We sell size 15 guide rails to builders of small milling machines and handling gantries, and they keep asking for our own carriage block to go with them. An axis normally has two rails with two blocks on each. Plan for 200,000 blocks a year. The rail is 15 mm wide at the head and 15 mm high, with 45 degree flanks above and below the head and a 10.2 mm waist. The running tracks in those flanks are ours to place. The table is standard too: its underside sits 28 mm above the bed, within 0.1, the block is 34 mm wide and clears the bed by 4.3 mm. Four M4 bolts on 26 x 26 mm need at least 5 mm of thread. One side locates against a 4 mm high shoulder, 17 mm from the rail's middle. Keep the block under 70 mm long.

It has to take 15 kN standing still, from above, below or either side, and last 12,000 km at 2 kN. There must be no play. Under that 2 kN it should push along with less than 30 N, at up to 2 m/s, on rails up to 3 m long. The air is full of dust and fine chips, so anything that wears from keeping dirt out must be replaceable with hand tools. Customers grease through an M4 nipple at whichever end they can reach. Some feed grease from the side or down through the table, and they should be able to open a way in themselves.

We ship it without a rail. The fitter pushes it onto the rail by hand and nothing may fall out, then or when it comes off again. We're a bearing works with our own moulding shop. Two limits: we can't saw profile bar into pieces this short, and our grinders have no profiled wheels.

## Design

## What the loads ask for

The rail and table fix the section. Between them is a space 34 mm wide and 23.7 mm high (28 − 4.3), with the rail in the middle of it. The free choices are the running elements, how they return, and the length.

The hard cases are 15 kN from any side, 12,000 km at 2 kN, and 30 N of push under that load. By the usual life rule the block needs a dynamic rating of 2 kN × (12,000/100)^(1/3) = 9.9 kN.

## Running on 3 m of rail in a block under 70 mm

| Option | At the brief's limits | Verdict |
|---|---|---|
| Plain sliding pads | friction of about 0.1 × 2,000 N = 200 N | far over 30 N |
| Balls in a cage, no return | the cage travels half as far as the block, so it is 1.5 m behind after 3 m | runs out of the block |
| Balls that return in closed circuits | travel limited only by the rail | chosen |
| – with 2.5 mm balls | a 70 mm block has room for 19 in a row; dynamic rating scales with count^(2/3) × diameter^1.8: about 10.1 kN against 9.9 | the longest block, with almost nothing in hand |
| – with 3.969 mm balls | turns scaled to match put the return bore's outer edge 17.4 mm from the middle | breaks out of the 17 mm side |
| – with 3.175 mm balls | 12 in a row; ratings estimated at 11.4 kN dynamic and 18.0 kN static | chosen |

Ten balls a row would give 18.0 × 10/12 = 15.0 kN, with nothing in hand. Twelve need 38.1 mm, so the steel is 39.4 mm long.

## Four rows at 45 degrees

The rail's flanks suggest the layout: one row on each, pressed at 45 degrees. Two rows then share a load from any of the four directions. At 15 kN each ball carries 15,000 / (2 × 12 × cos 45°) = 884 N.

The raceways have a radius of 1.64 mm, 0.517 of the ball's diameter. Each ground body is gauged and gets balls 0.002 mm too large, which removes the play. The last 4.5 mm or so of each raceway eases off by 0.02 mm on the radius, so that balls take up load gradually.

## Getting the balls back inside 34 mm

Each row returns through a 3.5 mm bore in the body's leg, 0.325 mm wider than the ball. The turn has a radius of 3.25 mm and is tilted by 8 degrees. That spreads the bores apart and leaves 1.65 mm of steel between each bore and the M2 thread that holds the cap. Without the tilt it would be 0.9 mm.

A circuit is 2 × 39.4 + 2π × 3.25 = 99.2 mm long. Thirty balls fill 95.3 mm of it, so they never jam end to end.

At 2 m/s the balls move at 1 m/s, and a 0.13 g ball presses on its turn with only 0.04 N. Moulded turns are therefore enough. The end cap forms the outside of each turn, and a separate return guide forms the inside of two. In one piece, the inside would shut the mould's core in.

## Keeping 120 balls in without a rail

Off the rail, the balls are held by openings narrower than 3.175 mm:

- **Upper rows:** a flat frame over the rail leaves 2.80 mm.
- **Lower rows:** a bar under each row leaves 2.86 mm.
- **Turns:** the cap's scoops leave about 2.96 mm.

The frame has a window, so each side can be sprung inward by 0.6 mm. That opens the gap to 3.28 mm, enough to load balls. A keeper lies in the channel for transport, and the rail's end pushes it out.

## Dirt out, grease in

A rubber lip at each end presses 0.25 mm onto the rail's profile. A long lip on each side closes the gap beside the rail's shoulder. All four are bonded to steel, which takes the clamping.

Each cap has an M4 port at the end. A channel in its inner face leads grease to both sides, through the return guides and into all four turns, so one nipple at either end feeds every circuit. Side and top ports stop at walls of 0.6 to 0.7 mm, which the customer pierces if needed.

## Pieces, materials and processes

| Piece | Count | Material | Process and what it asks |
|---|---|---|---|
| Body | 1 | 20MnCr5 | forged, as short slices can't be sawn; milled, carburised, blackened, ground. Raceways are round arcs, open at both ends for a round wheel |
| End cap | 2 | acetal | injection moulded; draft, pockets open along the pull, cored behind the seal; slides for the side and top ports |
| Return guide | 4 | acetal | injection moulded; flat back as parting face |
| Upper retainer | 1 | acetal | injection moulded; the core forms the window |
| Lower retainer | 2 | acetal | injection moulded; no undercut |
| Seal plate | 2 | DC01 steel | stamped, phosphated for the rubber |
| Seal strip | 2 | DC01 steel | stamped and bent, phosphated |
| End seal, bottom seal | 2 each | NBR | moulded onto their steel |
| Port plug | 2 | 23MnB4 | cold headed, thread rolled |
| Keeper | 1 | polypropylene | injection moulded |
| Balls, 3.175 mm | 120 | bought | stocked in 0.002 mm steps |
| End screws, M2 x 12 | 4 | bought | 3.4 mm of thread in the body |

## Building it in an order that lets the balls in

1. Seat two return guides in each cap.
2. Press one cap onto the body by its two pegs, slide in the upper retainer, and press on the other cap.
3. With the block on its back, spring the retainer aside and feed the upper rows from the middle of their raceways. Turn it upright and fill the lower rows through their open raceways.
4. Press in the lower retainers, then push the bottom seals into place.
5. Fit the end seals and the four screws, which also clamp the bottom seals' bent ends.
6. Fit the plugs and slide in the keeper.

## Check against the brief

| Target | Verdict |
|---|---|
| Mounting | met: 34 mm wide, 23.7 + 4.3 = 28.0 mm high, 5.6 mm of M4 thread under a 0.4 mm countersink. The ground side strip runs from 0.8 to 6 mm below the top, so it meets the shoulder. The 0.1 mm tolerance is to be gauged |
| Under 70 mm long | met: 61.4 mm over the lips, 62 mm with the keeper |
| 15 kN from above | estimated at 18.0 kN by ISO 14728, and rated at 16.97 kN; to be tested |
| 15 kN from the side | to be tested where the shoulder pushes the block, with a pair of rails to carry roll, see below. Missed the other way on the bolts alone: at about 5 kN each, friction holds 4 × 5 × 0.15 = 3 kN, so the table needs a clamp on the far side, still to be agreed with the buyer |
| 15 kN from below | to be tested: each M4 bolt takes 3.75 kN against about 5 kN of clamping, and the legs open, see below |
| 12,000 km at 2 kN | estimated: (11.4/2)³ × 100 = 18,500 km without shocks; to be tested. Above 11.4 / 120^(1/3) = 2.3 kN it misses, so the buyer must say whether the 2 kN includes shocks |
| Push under 30 N | to be tested; I expect up to 10 N from seals and preload, plus a few newtons from the load |
| 2 m/s | to be tested |
| 3 m rails | met: the circuits set no limit |
| No play | by ball selection; to be gauged on each block. The rails' grooves need a tolerance too, as the 0.002 mm must cover their spread |
| Dust and fine chips kept out | to be tested |
| Wearing seals replaceable | met with hand tools. End seals come loose with two screws and the plug or nipple, then slide off over the rail's end, so those between two blocks wait until a block is off; bottom seals need the block off the rail, as their ends stand taller than the 4.3 mm gap |
| Grease | met for either end. Side and top ports need piercing, and the top one needs an adapter, since the cap lies 4.2 mm below the table |
| Nothing falls out | met on sizes; handling to be tested |
| No profiled wheels | not shown: a plain pin must be under 3.28 mm thick and reach 19.7 mm from each end; whether it can grind the raceways has to be worked out before release |
| 200,000 a year | not shown: that is 24 million balls to load, so cycle times are needed |

Weak spots:

- **Upward pull opens the legs.** At about 17 kN I estimate that the ball contact runs some 3 degrees past the edge of the lower raceways. At 11.4 kN it stays inside. The required 15 kN is yet to be worked out; if the contact passes the edge there, the legs must be stiffer.
- **Roll is the weak direction.** The contact lines converge toward the rail's middle, so one block takes about 12 × 884 N × 5.9 mm = 63 Nm. A 15 kN side push at the shoulder, 14 mm above the rows' middle, makes 210 Nm, so the usual pair of rails has to carry roll; the spacing this takes must be calculated.
- **The scoops hold a ball by only 0.2 mm,** so their edges must be fully moulded.
- **The thinnest walls round the return bores** are 0.96 mm, at the corners of the seats under the lower ones, 0.97 mm at the retainer pins' holes, and 1.26 mm on the located side, below the ground strip.

design.py (build123d, millimetres) builds the pieces and their assembly, and ends with product, the parts list, where each made piece names the folder of its shop programs. Its other words: bodies: what moves as one, the first standing still; joins: how the copies of a body hold; joints: a tree, each at 0 in the pose drawn; holds_by: the pair that keeps a setting, or hand, or load; order: each copy with the way it comes from, and how far; show: about six seconds of the product at work; comes_out: pulls right out; part_of: the larger machine; yearly: how many are made in a year; spec: the ratings, loads, sizes and flows of such a product.

FILE: design.py
"""Square linear guide carriage block, size 15, on its shipping keeper."""
from math import cos, radians, sin, sqrt, tan

from build123d import *


# Rail 15, which the block straddles; heights count from the block's soles
RAIL_W, RAIL_TOP, RAIL_FOOT = 15, 10.7, -4.3
WAIST_W, WAIST_LOW = 10.2, 2.7
MID = 7.4  # middle of the rail's head, of the ball rows and of the end screws
FLANK = 8.6  # the head's 45 degree flanks meet this far from the middle
RAIL_GAP, CAP_GAPS = 0.2, (0.28, 0.2)  # from the rail to the hard pieces; a cap's opening has draft

# Ball circuits
BALL_D, RACE_D, CONTACT = 3.175, 3.28, 45
PRELOAD = 0.002  # each ground body is gauged, and gets the grade of ball that is this much too large
ROW_X, ROW_DZ = 7.25, 3.05  # the rail's grooves must lie here, in the middle of its flanks; the standard leaves them open
WAY_D, HOLLOW_D = 3.5, 3.35  # return bores and turns; the hollows of the retainers
TURN_R, SLANT, TURN_DRAFT = 3.25, 8, 0.05
ROW_BALLS, TURN_BALLS = 12, (30, 90, 150)  # count in a row, angles in a turn: 30 a circuit, one ball's length stays empty
CROWN, CROWN_L, RACE_RELIEF = 0.02, 4.5, 0.4  # a raceway eases off toward each end, then opens to its turn
TURN_X, TURN_DZ = ROW_X + TURN_R * cos(radians(SLANT)), ROW_DZ + TURN_R * sin(radians(SLANT))
BORE_X, BORE_DZ = 2 * TURN_X - ROW_X, 2 * TURN_DZ - ROW_DZ
RACE_OFFSET = (RACE_D - BALL_D) / 2 + PRELOAD
RACE_X, RACE_DZ = ROW_X - RACE_OFFSET * cos(radians(CONTACT)), ROW_DZ - RACE_OFFSET * sin(radians(CONTACT))

# Body: square block 15
WIDTH, LENGTH, HEIGHT = 34, 39.4, 23.7
TOP_CHAMFER, SOLE_CHAMFER, END_CHAMFER = 0.8, 0.5, 0.3
MID_LAND, SIDE_LAND, CHANNEL_DEPTH = 2.9, 9.3, 0.6
DATUM_H, DATUM_RELIEF = 6, 0.3
MOUNT_PITCH, MOUNT_D, MOUNT_CORE, MOUNT_SINK = 26, 4, 3.3, 4.8
MOUNT_THREAD, MOUNT_DRILL = 6, 7.5
WALL_X, ROOF_X, ROOF_Z, ROOF_R = RAIL_W / 2 + RAIL_GAP, 6.9, 13.2, 0.5
LEG_X, LEG_CHAMFER = ROOF_X, 0.7  # the lower raceways reach as far past their contact as the upper ones
SCREW_X, SCREW_D, SCREW_L = 11.75, 2, 12
SCREW_CORE, SCREW_THREAD, SCREW_DRILL, SCREW_CLEAR = 1.6, 4.5, 5.5, 2.2
PEG_X, PEG_Z, PEG_D, PEG_L, PEG_HOLE = 7, 18, 2, 1.5, 2.5
FIT, SNUG = 0.1, 0.03  # play beside a moulding: where it is free, and where it is located
PRESS, LEAD_IN = 0.08, 0.25  # a moulded pin's oversize in its hole, and the chamfer that starts it
PLAY = 0.2  # round a stamping and at the ends of long pieces
GATE_ROOM, GATE_ROOM_W = 0.5, 2.4  # in a seat, for the stub of a moulding's gate

# End cap
CAP_W, CAP_H, CAP_L, DRAFT = 33.2, 19.5, 8, 0.6
CAP_TOP_CHAMFER, CAP_LOW_CHAMFER = 1.2, 0.7
PORT_Z, PORT_D, PORT_PITCH, PORT_CORE, PORT_SINK = HEIGHT - 7.95, 4, 0.7, 3.3, 4.6  # M4 through; a grease nipple replaces one plug on the machine
SIDE_PORT_Z, SIDE_PORT_AT, SIDE_PORT_D, SIDE_PORT_DEPTH = HEIGHT - 7.7, 5, 3, 4.5
TOP_PORT_AT, TOP_PORT_D, TOP_PORT_DEPTH, DIMPLE_D, DIMPLE_DEPTH = 3.6, 5.2, 0.4, 1, 0.6
PANELS = {1: (7, 11), -1: (6.5, 7.5)}  # sunk panel on each side: middle and height
PANEL_AT, PANEL_W, PANEL_DEPTH = 4.4, 2.8, 0.2
OIL_X, OIL_W, OIL_DEPTH, WELL_D, WELL_DEPTH = 10.4, 1.4, 0.8, 2, 6.5
FEED_X = 9.55  # grease divides here, midway between two turns and clear of the screw
PIP_X, PIP_Z, PIP_D, PIP_L = 13, 16, 1.5, 0.5  # centre the end seal
BYPASS_W, BYPASS_TOP, BYPASS_DEPTH = 1.2, 18.3, 4.2
CORINGS = [(5.8, 15.9, 5, 4.8, 6), (14.6, MID, 1.6, 3, 5), (12.4, 11.8, 6, 3, 1.8), (12.4, 3.5, 6, 3, 1.8)]  # x, z, width, height, depth

# Return guide
SPOOL_R, BRIDGE_IN, BRIDGE_OUT, BRIDGE_T, OIL_HOLE = 2.1, 8.5, 14, 2.2, 1

# Retainers, which leave mouths 0.3 narrower than a ball or more
FRAME_W, FRAME_WINDOW, FRAME_END, FRAME_FLEX = 12.6, 7, 3, 0.6
FRAME_TAB_W, FRAME_TAB_T, FRAME_TAB_Z, FRAME_TAB_L = 8, 1, 12.3, 2
BAR_TOP, FOOT_X, FOOT_Z = 4, 11.6, 1.6
BAR_X = WAIST_W / 2 + RAIL_GAP
BAR_SLANT = WAIST_W / 2 + WAIST_LOW + RAIL_GAP * sqrt(2)  # x + z on the face beside the rail's shoulder
LIP_ROOM_X, LIP_ROOM_Z = 7.9, 1  # the bottom seal's lip rises into this relief
TONGUE_X, TONGUE_L, RIB_X, RIB_W, RIB_H, RIB_TAPER = 9.6, 7, 7.7, 0.9, 0.45, 0.08
PIN_X, PIN_D, PIN_L, PIN_HOLE = 10.5, 1.2, 0.9, 1

# Seals
SEAL_T, SEAL_EDGE, LIP_H, LIP_ROOT, LIP_TIP = 1.5, 0.3, 1.5, 1.6, 0.3
LIP_PRESS, LIP_BACK = 0.25, 0.3
SCREW_RECESS, PLUG_RECESS = 4.8, 6
MARKS, MARK_D, MARK_DEPTH = [(SCREW_X, 12.2), (12.4, 1.8)], 1.3, 0.2
PLATE_T, PLATE_RIM, PLATE_GAP, PLATE_R, PLATE_PLAY = 0.6, 0.8, 1.1, 0.3, 0.4
STRIP_L, STRIP_OUT, STRIP_Z, STRIP_T = LENGTH + 2 * CAP_L, 12.9, 0.3, 0.5
STRIP_IN, STRIP_R, BEND_R, FLANGE_TOP = 8.8, 0.3, 0.3, 9.5
WIPER_IN, WIPER_OUT = 7.15, 9.4
WIPER_HEEL, WIPER_ROOT, WIPER_EDGE = 8.1, (0.1, 0.6), (0.4, 0.65)  # heights of the lip at its heel and at its edge, which the rail lifts by 0.25
WIPER_NOSE = (0.35, 1)  # lead-in for the rail, across and along
WIPER_BUTT = 0.2  # squeeze at each end
REBATE_Z = STRIP_Z + STRIP_T

# Port plug and keeper
PLUG_HEAD_D, PLUG_HEAD_H, PLUG_RIM, PLUG_TOP_D, PLUG_KEY = 5.6, 2.2, 0.9, 3.4, 2.5
PLUG_L, PLUG_SOCKET = 8, 1.4
KEEPER_L, KEEPER_NOSE, KEEPER_WEB, KEEPER_WEB_Z = 62, 1.5, 1.5, 6.6
KEEPER_GROOVE = 3.4  # clears the balls and is gripped by the lips
TRAVEL = (KEEPER_L + LENGTH) / 2 + CAP_L + SEAL_T + LIP_H  # either way, until the keeper has left the last lip
TROUGH_FLOOR, TROUGH_MOUTH = 3.3, 4.4
LABEL_Y, LABEL_W, LABEL_L = -8.5, 3.5, 15  # sunk panel under the keeper

SIDES = (1, -1)
CORNERS = [(side, level) for side in SIDES for level in SIDES]
ROWS = [(side * ROW_X, MID + level * ROW_DZ) for side, level in CORNERS]
RACES = [(side * RACE_X, MID + level * RACE_DZ) for side, level in CORNERS]
BORES = [(side * BORE_X, MID + level * BORE_DZ) for side, level in CORNERS]
TURNS = [Pos(side * TURN_X, MID + level * TURN_DZ) * Rot(Z=side * level * SLANT) for side, level in CORNERS]
SCREWS = [(side * SCREW_X, MID) for side in SIDES]
PEGS = [(side * PEG_X, PEG_Z) for side in SIDES]
PIPS = [(side * PIP_X, PIP_Z) for side in SIDES]
CHANNEL = [(STRIP_OUT + PLAY, 0, REBATE_Z), (FOOT_X + FIT, 0, FOOT_Z), (LEG_X, 0, MID + ROW_DZ), (ROOF_X, 0, ROOF_Z),
           (WALL_X, MID - ROW_DZ, MID + ROW_DZ)]  # the steps inside the body: half width, from, to
HALF_TURNS = [Rot(Z=0), Rot(Z=180)]
ENDS = [turn * Pos(0, -LENGTH / 2) * Rot(X=90) for turn in HALF_TURNS]  # x across, y up, z out of the body
UP = (Align.CENTER, Align.CENTER, Align.MIN)
DOWN = (Align.CENTER, Align.CENTER, Align.MAX)


def mirrored(half):
    """A whole outline from its right half, which rises."""
    return [*half, *[(-x, y) for x, y in reversed(half)]]


def rail_outline(gap):
    """The rail's section without its grooves, grown by gap."""
    side, top, slant = RAIL_W / 2 + gap, RAIL_TOP + gap, gap * sqrt(2)
    flank, waist = FLANK + slant, WAIST_W / 2 + slant
    return mirrored([(side, RAIL_FOOT), (side, WAIST_LOW + waist - side), (waist, WAIST_LOW), (waist, MID - flank + waist),
                     (side, MID - flank + side), (side, MID + flank - side), (flank + MID - top, top)])


def rail_room(first, last, length, grooves=True):
    """The rail along z, grown by one gap at its start and by another at its end."""
    with BuildPart() as room:
        for gap, z in ((first, 0), (last, length)):
            with BuildSketch(Plane.XY.offset(z)):
                Polygon(*rail_outline(gap), align=None)
        loft(ruled=True)
        if grooves:
            with Locations(*ROWS):
                Cone(BALL_D / 2 - first, BALL_D / 2 - last, length, align=UP, mode=Mode.SUBTRACT)
    return room.part


def end_outline():
    """The outline that cap and end seal share."""
    x, low, top = CAP_W / 2, CAP_LOW_CHAMFER, CAP_TOP_CHAMFER
    return mirrored([(x - low, 0), (x, low), (x, CAP_H - top), (x - top, CAP_H)])


def bridge_outline(clear):
    """The web of a return guide, about its screw; the slanted sides stay clear of the middle of each turn."""
    def edge(x):
        return ROW_DZ + (x - ROW_X) * tan(radians(SLANT)) - clear / cos(radians(SLANT))
    return [(x - SCREW_X, level * edge(x)) for x, level in ((BRIDGE_IN, -1), (BRIDGE_OUT, -1), (BRIDGE_OUT, 1), (BRIDGE_IN, 1))]


def bar_underside():
    """What a lower retainer shares with its tongues, from the slanted face outward."""
    return [(BAR_SLANT - LIP_ROOM_Z, LIP_ROOM_Z), (LIP_ROOM_X, REBATE_Z)]


def tongue_top():
    """The top of a lower retainer's tongue, inward; its rib wedges into the cap."""
    outer, inner, top = RIB_X + RIB_W / 2, RIB_X - RIB_W / 2, FOOT_Z + RIB_H
    return [(TONGUE_X, FOOT_Z), (outer, FOOT_Z), (outer - RIB_TAPER, top), (inner + RIB_TAPER, top), (inner, FOOT_Z)]


def pressed_pin(hole_d, length):
    """It stands on z = 0."""
    with BuildPart() as pin:
        Cylinder((hole_d + PRESS) / 2, length, align=UP)
        chamfer(pin.edges().sort_by(Axis.Z)[-1], LEAD_IN)
    return pin.part


def top_outline():
    """The body's lands and channels, from right to left."""
    x, floor = WIDTH / 2, HEIGHT - CHANNEL_DEPTH
    return mirrored([(x, HEIGHT - TOP_CHAMFER), (x - TOP_CHAMFER, HEIGHT), (SIDE_LAND, HEIGHT),
                     (SIDE_LAND - CHANNEL_DEPTH, floor), (MID_LAND + CHANNEL_DEPTH, floor), (MID_LAND, HEIGHT)])


def make_body():
    x, back, datum = WIDTH / 2, DATUM_RELIEF - WIDTH / 2, HEIGHT - DATUM_H
    with BuildPart() as body:
        with BuildSketch(Plane.XZ) as section:
            # The ground datum strip stands proud of the left side
            Polygon((x - SOLE_CHAMFER, 0), (x, SOLE_CHAMFER), *top_outline(), (-x, datum), (back, datum), (back, SOLE_CHAMFER),
                    (back + SOLE_CHAMFER, 0), align=None)
            # Square block 15: the channel for rail 15, with its raceways and return bores
            for half_width, low, high in CHANNEL:
                with Locations((0, (low + high) / 2)):
                    Rectangle(2 * half_width, high - low, mode=Mode.SUBTRACT)
            fillet(section.vertices().filter_by_position(Axis.Y, ROOF_Z - FIT, ROOF_Z + FIT), ROOF_R)
            chamfer(section.vertices().filter_by_position(Axis.Y, FOOT_Z - FIT, FOOT_Z + FIT).sort_by(lambda v: abs(v.X))[:2], LEG_CHAMFER)
            with Locations(*RACES):
                Circle(RACE_D / 2, mode=Mode.SUBTRACT)
            with Locations(*BORES):
                Circle(WAY_D / 2, mode=Mode.SUBTRACT)
        extrude(amount=LENGTH / 2, both=True)
        chamfer(body.edges().filter_by(Plane.XZ).filter_by_position(Axis.Z, HEIGHT - TOP_CHAMFER, HEIGHT), END_CHAMFER)
        # Square block 15 top: four M4
        with Locations((0, 0, HEIGHT)), GridLocations(MOUNT_PITCH, MOUNT_PITCH, 2, 2):
            CounterSinkHole(MOUNT_D / 2, MOUNT_SINK / 2, MOUNT_THREAD, 90)
            Hole(MOUNT_CORE / 2, MOUNT_DRILL)
        # Crowned ends of the raceways, threads of the end screws, holes for the caps' pegs
        with Locations(*ENDS):
            with Locations(*RACES):
                Cone(RACE_D / 2 + CROWN, WAY_D / 2, RACE_RELIEF, align=DOWN, mode=Mode.SUBTRACT)
                with Locations((0, 0, -RACE_RELIEF)):
                    Cone(RACE_D / 2, RACE_D / 2 + CROWN, CROWN_L, align=DOWN, mode=Mode.SUBTRACT)
            with Locations(*SCREWS):
                Hole(SCREW_D / 2, SCREW_THREAD)
                Hole(SCREW_CORE / 2, SCREW_DRILL)
            with Locations(*PEGS):
                Hole(PEG_D / 2, PEG_HOLE)
        # Shallow holes for the pins of the lower retainers
        with Locations(*[Pos(side * PIN_X, 0, FOOT_Z) * Rot(X=180) for side in SIDES]):
            Cylinder(PIN_D / 2, PIN_HOLE, align=DOWN, mode=Mode.SUBTRACT)
    return body.part


def cap_pockets():
    """All that is sunk into the cap's inner face."""
    with BuildPart() as pockets:
        # Outside of the turns
        for turn in TURNS:
            with BuildSketch(Plane(turn)):
                with BuildLine():
                    Polyline((TURN_R, WAY_D / 2), (0, WAY_D / 2 + TURN_DRAFT), (0, -WAY_D / 2 - TURN_DRAFT), (TURN_R, -WAY_D / 2))
                    ThreePointArc((TURN_R, -WAY_D / 2), (TURN_R + WAY_D / 2, 0), (TURN_R, WAY_D / 2))
                make_face()
            revolve(axis=Axis.Y.located(turn))
        # Seat of the return guide, as deep as its web, so that the screw clamps both
        with BuildSketch(), Locations(SCREWS[0]):
            Polygon(*bridge_outline(WAY_D / 2 - 0.2), align=None)
        extrude(amount=BRIDGE_T)
        # In its outer wall, a relief for the guide's gate
        with Locations((BRIDGE_OUT, MID)):
            Box(2 * GATE_ROOM, GATE_ROOM_W, BRIDGE_T, align=UP)
        # In its floor, two equal ways for the grease into the turns
        with Locations((FEED_X, MID, BRIDGE_T)):
            Box(OIL_W, 2 * ROW_DZ, OIL_DEPTH, align=UP)
        # Grease channel, and its well behind the side port
        with BuildSketch():
            with Locations((OIL_X / 2, PORT_Z)):
                Rectangle(OIL_X, OIL_W)
            with Locations((OIL_X, (PORT_Z + MID + TURN_DZ) / 2)):
                Rectangle(OIL_W, PORT_Z - MID - TURN_DZ)
        extrude(amount=OIL_DEPTH)
        with Locations((OIL_X, PORT_Z)):
            Cone(WELL_D / 2 + 0.1, WELL_D / 2, WELL_DEPTH, align=UP)
        # The top port's way past the plug
        with Locations((0, (PORT_Z + BYPASS_TOP) / 2)):
            Box(BYPASS_W, BYPASS_TOP - PORT_Z, BYPASS_DEPTH, align=UP)
        # Notch for the upper retainer's tab and its gate
        with Locations((0, FRAME_TAB_Z)):
            Box(FRAME_TAB_W + 2 * SNUG, FRAME_TAB_T + 2 * SNUG, FRAME_TAB_L + PLAY + GATE_ROOM, align=UP)
        split(bisect_by=Plane.YZ)
        split(bisect_by=Plane.XY)
        mirror(about=Plane.YZ)
    return pockets.part


def make_end_cap():
    with BuildPart() as cap:
        with BuildSketch():
            Polygon(*end_outline(), align=None)
            # Open from below: the seats of the bottom seals and of the retainers' tongues
            Polygon(*mirrored([(STRIP_OUT + SNUG, 0), (STRIP_OUT + SNUG, REBATE_Z), (TONGUE_X, REBATE_Z), *tongue_top()]), align=None, mode=Mode.SUBTRACT)
        extrude(amount=CAP_L, taper=DRAFT)
        # The rail's opening; what reaches into its grooves becomes the scoops
        add(rail_room(*CAP_GAPS, CAP_L), mode=Mode.SUBTRACT)
        add(cap_pockets(), mode=Mode.SUBTRACT)
        # Pegs for the body, pips for the end seal, recesses for the flanges of the bottom seals
        with Locations(*PEGS):
            add(pressed_pin(PEG_D, PEG_L), rotation=(180, 0, 0))
        with Locations(*[(x, y, CAP_L) for x, y in PIPS]):
            Cone(PIP_D / 2 - SNUG, PIP_D / 2 - FIT, PIP_L, align=UP)
        floor, bend = CAP_L - STRIP_T, REBATE_Z + 2 * BEND_R
        with BuildSketch(*[Plane.YZ.offset(side * (STRIP_IN + STRIP_OUT) / 2) for side in SIDES]):
            Polygon((0, floor - bend), (bend, floor), (FLANGE_TOP + PLAY, floor), (FLANGE_TOP + PLAY, CAP_L), (0, CAP_L), align=None)
        extrude(amount=(STRIP_OUT - STRIP_IN) / 2 + SNUG, both=True, mode=Mode.SUBTRACT)
        with Locations(*SCREWS):
            Hole(SCREW_CLEAR / 2)
        with Locations((0, PORT_Z, CAP_L)):
            CounterSinkHole(PORT_D / 2, PORT_SINK / 2, counter_sink_angle=90)
        # Cored out behind the seal
        for x, y, width, height, depth in CORINGS:
            with BuildSketch(Plane.XY.offset(CAP_L)):
                with Locations((x, y), (-x, y)):
                    RectangleRounded(width, height, 0.6)
            extrude(amount=-depth, taper=1, mode=Mode.SUBTRACT)
        # Blind side ports and sunk panels
        for side, (middle, height) in PANELS.items():
            with Locations(Pos(side * CAP_W / 2, SIDE_PORT_Z, SIDE_PORT_AT) * Rot(Y=side * 90)):
                Cone(SIDE_PORT_D / 2 - 0.1, SIDE_PORT_D / 2, SIDE_PORT_DEPTH, align=DOWN, mode=Mode.SUBTRACT)
            with Locations((side * CAP_W / 2, middle, PANEL_AT)):
                Box(2 * PANEL_DEPTH, height, PANEL_W, mode=Mode.SUBTRACT)
        # Blind top port: the seat of an O-ring, with a dimple where it is pierced
        with Locations(Pos(0, CAP_H, TOP_PORT_AT) * Rot(X=-90)):
            CounterBoreHole(DIMPLE_D / 2, TOP_PORT_D / 2, TOP_PORT_DEPTH, DIMPLE_DEPTH)
    return cap.part


def feed_groove():
    """In the return guide's back, closed by the body."""
    run = Vector(OIL_X - FEED_X, TURN_DZ + WAY_D / 2)
    with BuildPart() as groove:
        with Locations(Plane((FEED_X - SCREW_X, 0, 0), z_dir=run)):
            Cylinder(OIL_W / 2, 2 * MID)
        split(bisect_by=Plane.ZX)
        mirror(about=Plane.ZX)
    return groove.part


def make_return_guide():
    """The inside of two turns"""
    with BuildPart() as guide:
        with BuildSketch():
            Polygon(*bridge_outline(WAY_D / 2 + FIT), align=None)
        extrude(amount=BRIDGE_T)
        for level, place in zip(SIDES, TURNS):
            turn = Pos(-SCREW_X, -MID) * place
            with Locations(turn * Pos(0, level * WAY_D / 2) * Rot(X=level * 90)):
                Cylinder(SPOOL_R, WAY_D + 0.3, align=UP)
            with Locations(turn * Rot(X=90)):
                Torus(TURN_R, WAY_D / 2, mode=Mode.SUBTRACT)
        split(bisect_by=Plane.XY)
        # Grease runs down behind the upper turn, and through the middle of the web
        add(feed_groove(), mode=Mode.SUBTRACT)
        with Locations((FEED_X - SCREW_X, 0)):
            Hole(OIL_HOLE / 2)
        Hole(SCREW_CLEAR / 2)
    return guide.part


def make_upper_retainer():
    """A frame whose hollow edges keep both upper rows in"""
    low, top = MID + ROW_DZ, ROOF_Z - FIT
    with BuildPart() as frame:
        with BuildSketch(Plane.XZ):
            with Locations((0, (low + top) / 2)):
                Rectangle(FRAME_W, top - low)
            Polygon(*rail_outline(RAIL_GAP), align=None, mode=Mode.SUBTRACT)
            with Locations(*ROWS):
                Circle(HOLLOW_D / 2, mode=Mode.SUBTRACT)
        extrude(amount=LENGTH / 2 - PLAY, both=True)
        with Locations((0, 0, FRAME_TAB_Z)):
            Box(FRAME_TAB_W, LENGTH + 2 * FRAME_TAB_L, FRAME_TAB_T)
        ends = frame.edges().group_by(Axis.Y)
        chamfer(ends[0] + ends[-1], LEAD_IN)
        with BuildSketch(Plane.XY.offset(low)):
            RectangleRounded(FRAME_WINDOW, LENGTH - 2 * FRAME_END, 2)
        extrude(amount=top - low, taper=1, mode=Mode.SUBTRACT)
    return frame.part


def make_lower_retainer():
    """A bar that keeps one lower row in."""
    back, flank = LEG_X - SNUG, FLANK + RAIL_GAP * sqrt(2) - MID
    with BuildPart() as bar:
        # The tongues, whose ribs stop short of the body
        with BuildSketch(Plane.XZ):
            Polygon(*bar_underside(), (TONGUE_X, REBATE_Z), *tongue_top(), (BAR_SLANT - FOOT_Z, FOOT_Z), align=None)
        extrude(amount=LENGTH / 2 + TONGUE_L, both=True)
        with Locations((0, 0, FOOT_Z)):
            Box(WIDTH, LENGTH + 2 * PLAY, RIB_H, align=UP, mode=Mode.SUBTRACT)
        with BuildSketch(Plane.XZ):
            Polygon(*bar_underside(), (FOOT_X, REBATE_Z), (FOOT_X, FOOT_Z), (back + LEG_CHAMFER, FOOT_Z), (back, FOOT_Z + LEG_CHAMFER),
                    (back, BAR_TOP), (flank + BAR_TOP, BAR_TOP), (BAR_X, BAR_X - flank), (BAR_X, BAR_SLANT - BAR_X), align=None)
            with Locations(*ROWS):
                Circle(HOLLOW_D / 2, mode=Mode.SUBTRACT)
        extrude(amount=LENGTH / 2 - PLAY, both=True)
        with Locations((PIN_X, 0, FOOT_Z)):
            add(pressed_pin(PIN_D, PIN_L))
    return bar.part


def plate_outline(radius=PLATE_R):
    """The seal plate without its holes."""
    with BuildSketch() as outline:
        Polygon(*end_outline(), align=None)
        offset(amount=-PLATE_RIM, kind=Kind.INTERSECTION)
        Polygon(*rail_outline(PLATE_GAP), align=None, mode=Mode.SUBTRACT)
        if radius:
            fillet(outline.vertices(), radius)
    return outline.sketch


def make_seal_plate():
    """The end seal's steel core"""
    with BuildPart() as plate:
        extrude(plate_outline(), PLATE_T)
        with Locations(*SCREWS):
            Hole((SCREW_D + PLATE_PLAY) / 2)
        with Locations((0, PORT_Z)):
            Hole((PORT_D + PLATE_PLAY) / 2)
        with Locations(*PIPS):
            Hole(PIP_D / 2)
    return plate.part


def seal_opening():
    """It narrows outward, so that only the raised lip presses on the rail."""
    return rail_room(LIP_BACK, -LIP_PRESS, SEAL_T + LIP_H)


def make_end_seal():
    with BuildPart() as seal:
        with BuildSketch():
            Polygon(*end_outline(), align=None)
        extrude(amount=SEAL_T)
        fillet(seal.edges().group_by(Axis.Z)[-1], SEAL_EDGE)
        add(Pos(Z=SEAL_T - SEAL_EDGE) * rail_room(LIP_ROOT + SEAL_EDGE, LIP_TIP, LIP_H + SEAL_EDGE, grooves=False))
        split(bisect_by=Plane.XZ, keep=Keep.BOTTOM)
        add(seal_opening(), mode=Mode.SUBTRACT)
        extrude(plate_outline(), PLATE_T, mode=Mode.SUBTRACT)
        # The heads of screws and plug bear on the bare plate
        with Locations(*SCREWS):
            Hole(SCREW_RECESS / 2)
        with Locations((0, PORT_Z)):
            Hole(PLUG_RECESS / 2)
        with Locations(*[(side * x, z, SEAL_T) for x, z in MARKS for side in SIDES]):
            Hole(MARK_D / 2, MARK_DEPTH)
    return seal.part


def make_seal_strip(slotted=True):
    """The bottom seal's carrier. Its ends are bent up, and clamped between cap and end seal by the end screws"""
    with BuildPart() as strip:
        with BuildSketch(Plane.YZ.offset(STRIP_IN)), Locations((0, FLANGE_TOP)):
            RectangleRounded(STRIP_L, 2 * (FLANGE_TOP - STRIP_Z), BEND_R + STRIP_T)
            RectangleRounded(STRIP_L - 2 * STRIP_T, 2 * (FLANGE_TOP - REBATE_Z), BEND_R, mode=Mode.SUBTRACT)
        extrude(amount=STRIP_OUT - STRIP_IN)
        split(bisect_by=Plane.XY.offset(FLANGE_TOP), keep=Keep.BOTTOM)
        if slotted:
            with BuildSketch(Plane.XZ), Locations((STRIP_OUT, MID)):
                SlotCenterToCenter(2 * (STRIP_OUT - SCREW_X), SCREW_CLEAR)
            extrude(amount=STRIP_L, both=True, mode=Mode.SUBTRACT)
        corners = strip.edges().filter_by(Axis.Y).filter_by_position(Axis.Z, MID - SCREW_CLEAR, FLANGE_TOP)
        fillet([edge for edge in corners if abs(edge.center().X - SCREW_X) > FIT], STRIP_R)
    return strip.part


def make_bottom_seal():
    """The lip that wipes the rail's shoulder; its ends butt into the end seals."""
    end, (across, along) = STRIP_L / 2 + WIPER_BUTT, WIPER_NOSE
    with BuildPart() as lip:
        with BuildSketch(Plane.XZ):
            Polygon(*[(WIPER_HEEL, z) for z in WIPER_ROOT], *[(WIPER_IN, z) for z in reversed(WIPER_EDGE)], align=None)
            with Locations((WIPER_HEEL, 0)):
                Rectangle(WIPER_OUT - WIPER_HEEL, REBATE_Z, align=Align.MIN)
        extrude(amount=end, both=True)
        with BuildSketch():
            Polygon((WIPER_IN, end - along), (WIPER_IN + across, end), (WIPER_IN, end), align=None)
            mirror(about=Plane.XZ)
        extrude(amount=REBATE_Z, mode=Mode.SUBTRACT)
        add(make_seal_strip(), mode=Mode.SUBTRACT)
    return lip.part


def plug_blank(shank_d):
    """The plug before its socket is sunk."""
    r, tip = shank_d / 2, 0.4
    with BuildPart() as blank:
        with BuildSketch(Plane.XZ):
            with BuildLine():
                Polyline((PLUG_TOP_D / 2, PLUG_HEAD_H), (0, PLUG_HEAD_H), (0, -PLUG_L), (PORT_D / 2 - tip, -PLUG_L), (r, tip - PLUG_L),
                         (r, 0), (PLUG_HEAD_D / 2, 0), (PLUG_HEAD_D / 2, PLUG_RIM))
                TangentArc((PLUG_HEAD_D / 2, PLUG_RIM), (PLUG_TOP_D / 2, PLUG_HEAD_H), tangent=(0, 1))
            make_face()
        revolve(axis=Axis.Z)
    return blank.part


def make_port_plug():
    with BuildPart() as plug:
        add(plug_blank(PORT_D))
        with BuildSketch(Plane.XY.offset(PLUG_HEAD_H)):
            RegularPolygon(PLUG_KEY / 2, 6, major_radius=False)
        extrude(amount=-PLUG_SOCKET, mode=Mode.SUBTRACT)
    return plug.part


def make_keeper():
    """A short dummy rail that backs the balls until the block is fitted."""
    with BuildPart() as keeper:
        for level in SIDES:
            with BuildSketch(Plane.XY.offset(KEEPER_WEB_Z)) as plan:
                Rectangle(2 * ROW_X, KEEPER_L)
                chamfer(plan.vertices(), KEEPER_NOSE)
            extrude(amount=MID + level * ROW_DZ - KEEPER_WEB_Z, taper=1)
        with BuildSketch(Plane.XZ):
            with Locations(*ROWS):
                Circle(KEEPER_GROOVE / 2)
            for level in SIDES:
                trough = [(TROUGH_FLOOR, KEEPER_WEB_Z + level * KEEPER_WEB / 2), (TROUGH_MOUTH, MID + level * ROW_DZ)]
                Polygon(*mirrored(trough[::level]), align=None)
        extrude(amount=KEEPER_L / 2, both=True, mode=Mode.SUBTRACT)
        with BuildSketch(Plane.XY.offset(KEEPER_WEB_Z - KEEPER_WEB / 2)), Locations((0, LABEL_Y)):
            RectangleRounded(LABEL_W, LABEL_L, 0.8)
        extrude(amount=PANEL_DEPTH, mode=Mode.SUBTRACT)
    return keeper.part


def make_end_screw():
    """ISO 7045 M2, cross recess."""
    with BuildPart() as screw:
        Cylinder(SCREW_D, 1.6, align=UP)
        fillet(screw.edges().sort_by(Axis.Z)[-1], 0.9)
        Cylinder(SCREW_D / 2, SCREW_L, align=DOWN)
        for turn in (0, 90):
            with BuildSketch(Plane.XZ.rotated((0, 0, turn))):
                Polygon(*mirrored([(0.3, 0.4), (1.1, 1.6)]), align=None)
            extrude(amount=0.25, both=True, mode=Mode.SUBTRACT)
    return screw.part


def half_circuit(end, side, turn):
    """The way from the middle of a return bore round one turn to the middle of its raceway: each point, and whether a ball lies there."""
    depths = [(i + 0.5) * LENGTH / ROW_BALLS for i in range(ROW_BALLS // 2)]
    way = [*[(TURN_R, -depth, True) for depth in reversed(depths)],
           *[(TURN_R * cos(radians(angle)), TURN_R * sin(radians(angle)), angle in TURN_BALLS) for angle in range(0, 181, 30)],
           *[(-TURN_R, -depth, True) for depth in depths]]
    return [((end * turn * Pos(side * x, 0, z)).position, filled) for x, z, filled in way]


HALF_CIRCUITS = [half_circuit(end, side, turn) for (side, _), turn in zip(CORNERS, TURNS) for end in ENDS]

if __name__ == "__main__":
    cap, guide, bar = make_end_cap(), make_return_guide(), make_lower_retainer()
    plate, seal, strip, lip = make_seal_plate(), make_end_seal(), make_seal_strip(), make_bottom_seal()
    plug, screw, ball = make_port_plug(), make_end_screw(), Sphere(BALL_D / 2)
    on_plate = CAP_L + PLATE_T
    assembly = Compound(children=[
        make_body(),  # Body-1
        *[end * cap for end in ENDS],  # End cap
        *[end * Pos(0, MID) * turn * Pos(SCREW_X, 0) * guide for end in ENDS for turn in HALF_TURNS],  # Return guide
        *[Pos(point) * ball for way in HALF_CIRCUITS for point, filled in way if filled],  # Ball
        make_upper_retainer(),  # Upper retainer-1
        *[turn * bar for turn in HALF_TURNS],  # Lower retainer
        *[turn * strip for turn in HALF_TURNS],  # Seal strip
        *[turn * lip for turn in HALF_TURNS],  # Bottom seal
        *[end * Pos(Z=CAP_L) * plate for end in ENDS],  # Seal plate
        *[end * Pos(Z=CAP_L) * seal for end in ENDS],  # End seal
        *[end * Pos(x, y, on_plate) * screw for end in ENDS for x, y in SCREWS],  # End screw
        *[end * Pos(0, PORT_Z, on_plate) * plug for end in ENDS],  # Port plug
        make_keeper(),  # Keeper-1
    ])


def copies(name, first, count):
    return [f"{name}-{first + i}" for i in range(count)]


def cap_group(n):
    return {"group": f"cap {n}", "steps": [{"put": [f"End cap-{n}"]},
                                           {"put": copies("Return guide", 2 * n - 1, 2), "from": [0, SIDES[n - 1], 0], "travel": 8}]}


def ball_steps():
    """With both caps on, each ball is fed in at the middle of its raceway and pushed round.
    For an upper row, that side of the retainer's frame is sprung into its window; its tabs stay in the caps."""
    steps = []
    for way in HALF_CIRCUITS:
        mouth = way[-1][0]
        inward, upper = -1 if mouth.X > 0 else 1, mouth.Z > MID
        out = [[0.5 * inward, 0, -0.25], [3.5 * inward, 0, -4], [0, 0, -12]] if upper else [[4 * inward, 0, 0.3], [0, 0, -12]]
        sprung = {"aside": {"Upper retainer-1": [FRAME_FLEX * inward, 0, 0]}} if upper else {}
        for i, (place, filled) in enumerate(way):
            if filled:
                points = [place, *[point for point, _ in way[i + 1:] if abs(point.Y) > LENGTH / 2 - FIT or point is mouth]]
                moves = [[round(v, 3) for v in b - a] for a, b in zip(points, points[1:])]
                steps.append({"put": [f"Ball-{len(steps) + 1}"], "path": moves + out, **sprung})
    return steps


def seal_group(steel, rubber, n, way):
    # The rubber isn't put on: it is vulcanised onto its steel in the mould
    return {"group": f"{rubber.lower()} {n}", "steps": [{"put": [f"{steel}-{n}"]}, {"put": [f"{rubber}-{n}"], "from": way, "travel": 5}]}


FRONT, REAR, BELOW = [0, -1, 0], [0, 1, 0], [0, 0, -1]
product = {
    "name": "Linear guide carriage block, size 15",
    "yearly": 200000,
    "part_of": "linear guideway",
    "pieces": {
        # Black all over but for the ground lands, datum strip, soles and raceways
        "Body": {"folder": "body", "material": "case-hardening steel 20MnCr5", "finish": "ground steel", "inside": "blackened steel"},
        "End cap": {"folder": "end_cap", "material": "acetal (POM)", "finish": "#12a060 plastic",
                    "threads": [{"male": False, "d": PORT_D, "pitch": PORT_PITCH, "from": [0, PORT_Z, CAP_L - (PORT_SINK - PORT_D) / 2], "to": [0, PORT_Z, 0]}]},
        "Return guide": {"folder": "return_guide", "material": "acetal (POM)", "finish": "black plastic"},
        "Upper retainer": {"folder": "upper_retainer", "material": "acetal (POM)", "finish": "black plastic"},
        "Lower retainer": {"folder": "lower_retainer", "material": "acetal (POM)", "finish": "black plastic"},
        "Seal plate": {"folder": "seal_plate", "material": "steel DC01", "finish": "blackened steel"},  # its black is a phosphate coat
        "End seal": {"folder": "end_seal", "material": "rubber NBR", "finish": "#ee4a42 rubber"},
        "Seal strip": {"folder": "seal_strip", "material": "steel DC01", "finish": "blackened steel"},  # phosphated likewise
        "Bottom seal": {"folder": "bottom_seal", "material": "rubber NBR", "finish": "#ee4a42 rubber"},
        "Port plug": {"folder": "port_plug", "material": "bolt steel 23MnB4", "finish": "blackened steel",
                      "threads": [{"male": True, "d": PORT_D, "pitch": PORT_PITCH, "from": [0, 0, -PORT_PITCH], "to": [0, 0, -PLUG_L]}]},
        "Keeper": {"folder": "keeper", "material": "PP", "finish": "black plastic"},
        # Grade 10, stocked in steps of 0.002; one step to a block
        "Ball": {"bought": f"BALL {BALL_D}"},
        # With a locking patch, tightened to 0.15 Nm
        "End screw": {"bought": f"ISO7045 M{SCREW_D}x{SCREW_L}", "finish": "blackened steel"},
    },
    "bodies": {"block": ["Body-1"], "keeper": ["Keeper-1"]},
    "joins": [*[[f"{rubber}-{n}", f"{steel}-{n}", "overmould"]
                for rubber, steel in (("End seal", "Seal plate"), ("Bottom seal", "Seal strip")) for n in (1, 2)],
              *[[f"{moulding}-{n}", "Body-1", "press"] for moulding in ("End cap", "Lower retainer") for n in (1, 2)]],
    "joints": [{"name": "travel", "type": "slide", "on": "block", "moves": "keeper", "at": [0, 0, MID], "axis": FRONT,
                "range": [-TRAVEL, TRAVEL], "comes_out": True, "holds_by": ["End seal-1", "Keeper-1"]}],
    "order": [
        *[cap_group(n) for n in (1, 2)],
        *[seal_group("Seal plate", "End seal", n, way) for n, way in ((1, FRONT), (2, REAR))],
        *[seal_group("Seal strip", "Bottom seal", n, BELOW) for n in (1, 2)],
        {"put": ["Body-1"]},
        {"put": ["@cap 2"], "from": REAR, "travel": 15},
        {"put": ["Upper retainer-1"], "from": FRONT, "travel": 55},
        {"put": ["@cap 1"], "from": FRONT, "travel": 15},
        *ball_steps(),
        {"put": copies("Lower retainer", 1, 2), "from": BELOW, "travel": 8},
        *[{"put": [f"@bottom seal {n}"], "from": BELOW, "travel": 12} for n in (1, 2)],
        {"put": ["@end seal 1"], "from": FRONT, "travel": 10},
        {"put": [*copies("End screw", 1, 2), "Port plug-1"], "from": FRONT, "travel": 16},
        {"put": ["@end seal 2"], "from": REAR, "travel": 10},
        {"put": [*copies("End screw", 3, 2), "Port plug-2"], "from": REAR, "travel": 16},
        {"put": ["Keeper-1"], "from": FRONT, "travel": 65},
    ],
    "show": [{"move": {"travel": 35}, "seconds": 1.5}, {"move": {"travel": -35}, "seconds": 3}, {"move": {"travel": 0}, "seconds": 1.5}],
    "spec": {"mates": [["Body-1", "square block 15"], ["Body-1", "square block 15 top"]],
             "size": [KEEPER_L, WIDTH, HEIGHT], "grams": 180,
             "loads": [{"on": "Body-1", "newtons": 16970, "way": BELOW, "at": [0, 0, HEIGHT]}],
             # 10 N is the most that the seals and balls may drag on a rail
             "work": [{"drive": "travel", "by": "hand", "out": "travel", "travel": 2 * TRAVEL, "newtons": 10}],
             # From behind the plug, where a nipple would feed, to the inlets of the upper and the lower turn on one side
             "flows": [{"of": "grease", "bar": 2, "in": [0, -LENGTH / 2 - 0.3, PORT_Z], "bore": 0.7,
                        "out": [FEED_X, -LENGTH / 2 - BRIDGE_T - OIL_DEPTH / 2, MID + level * (ROW_DZ - BALL_D / 2)]} for level in SIDES]},
}
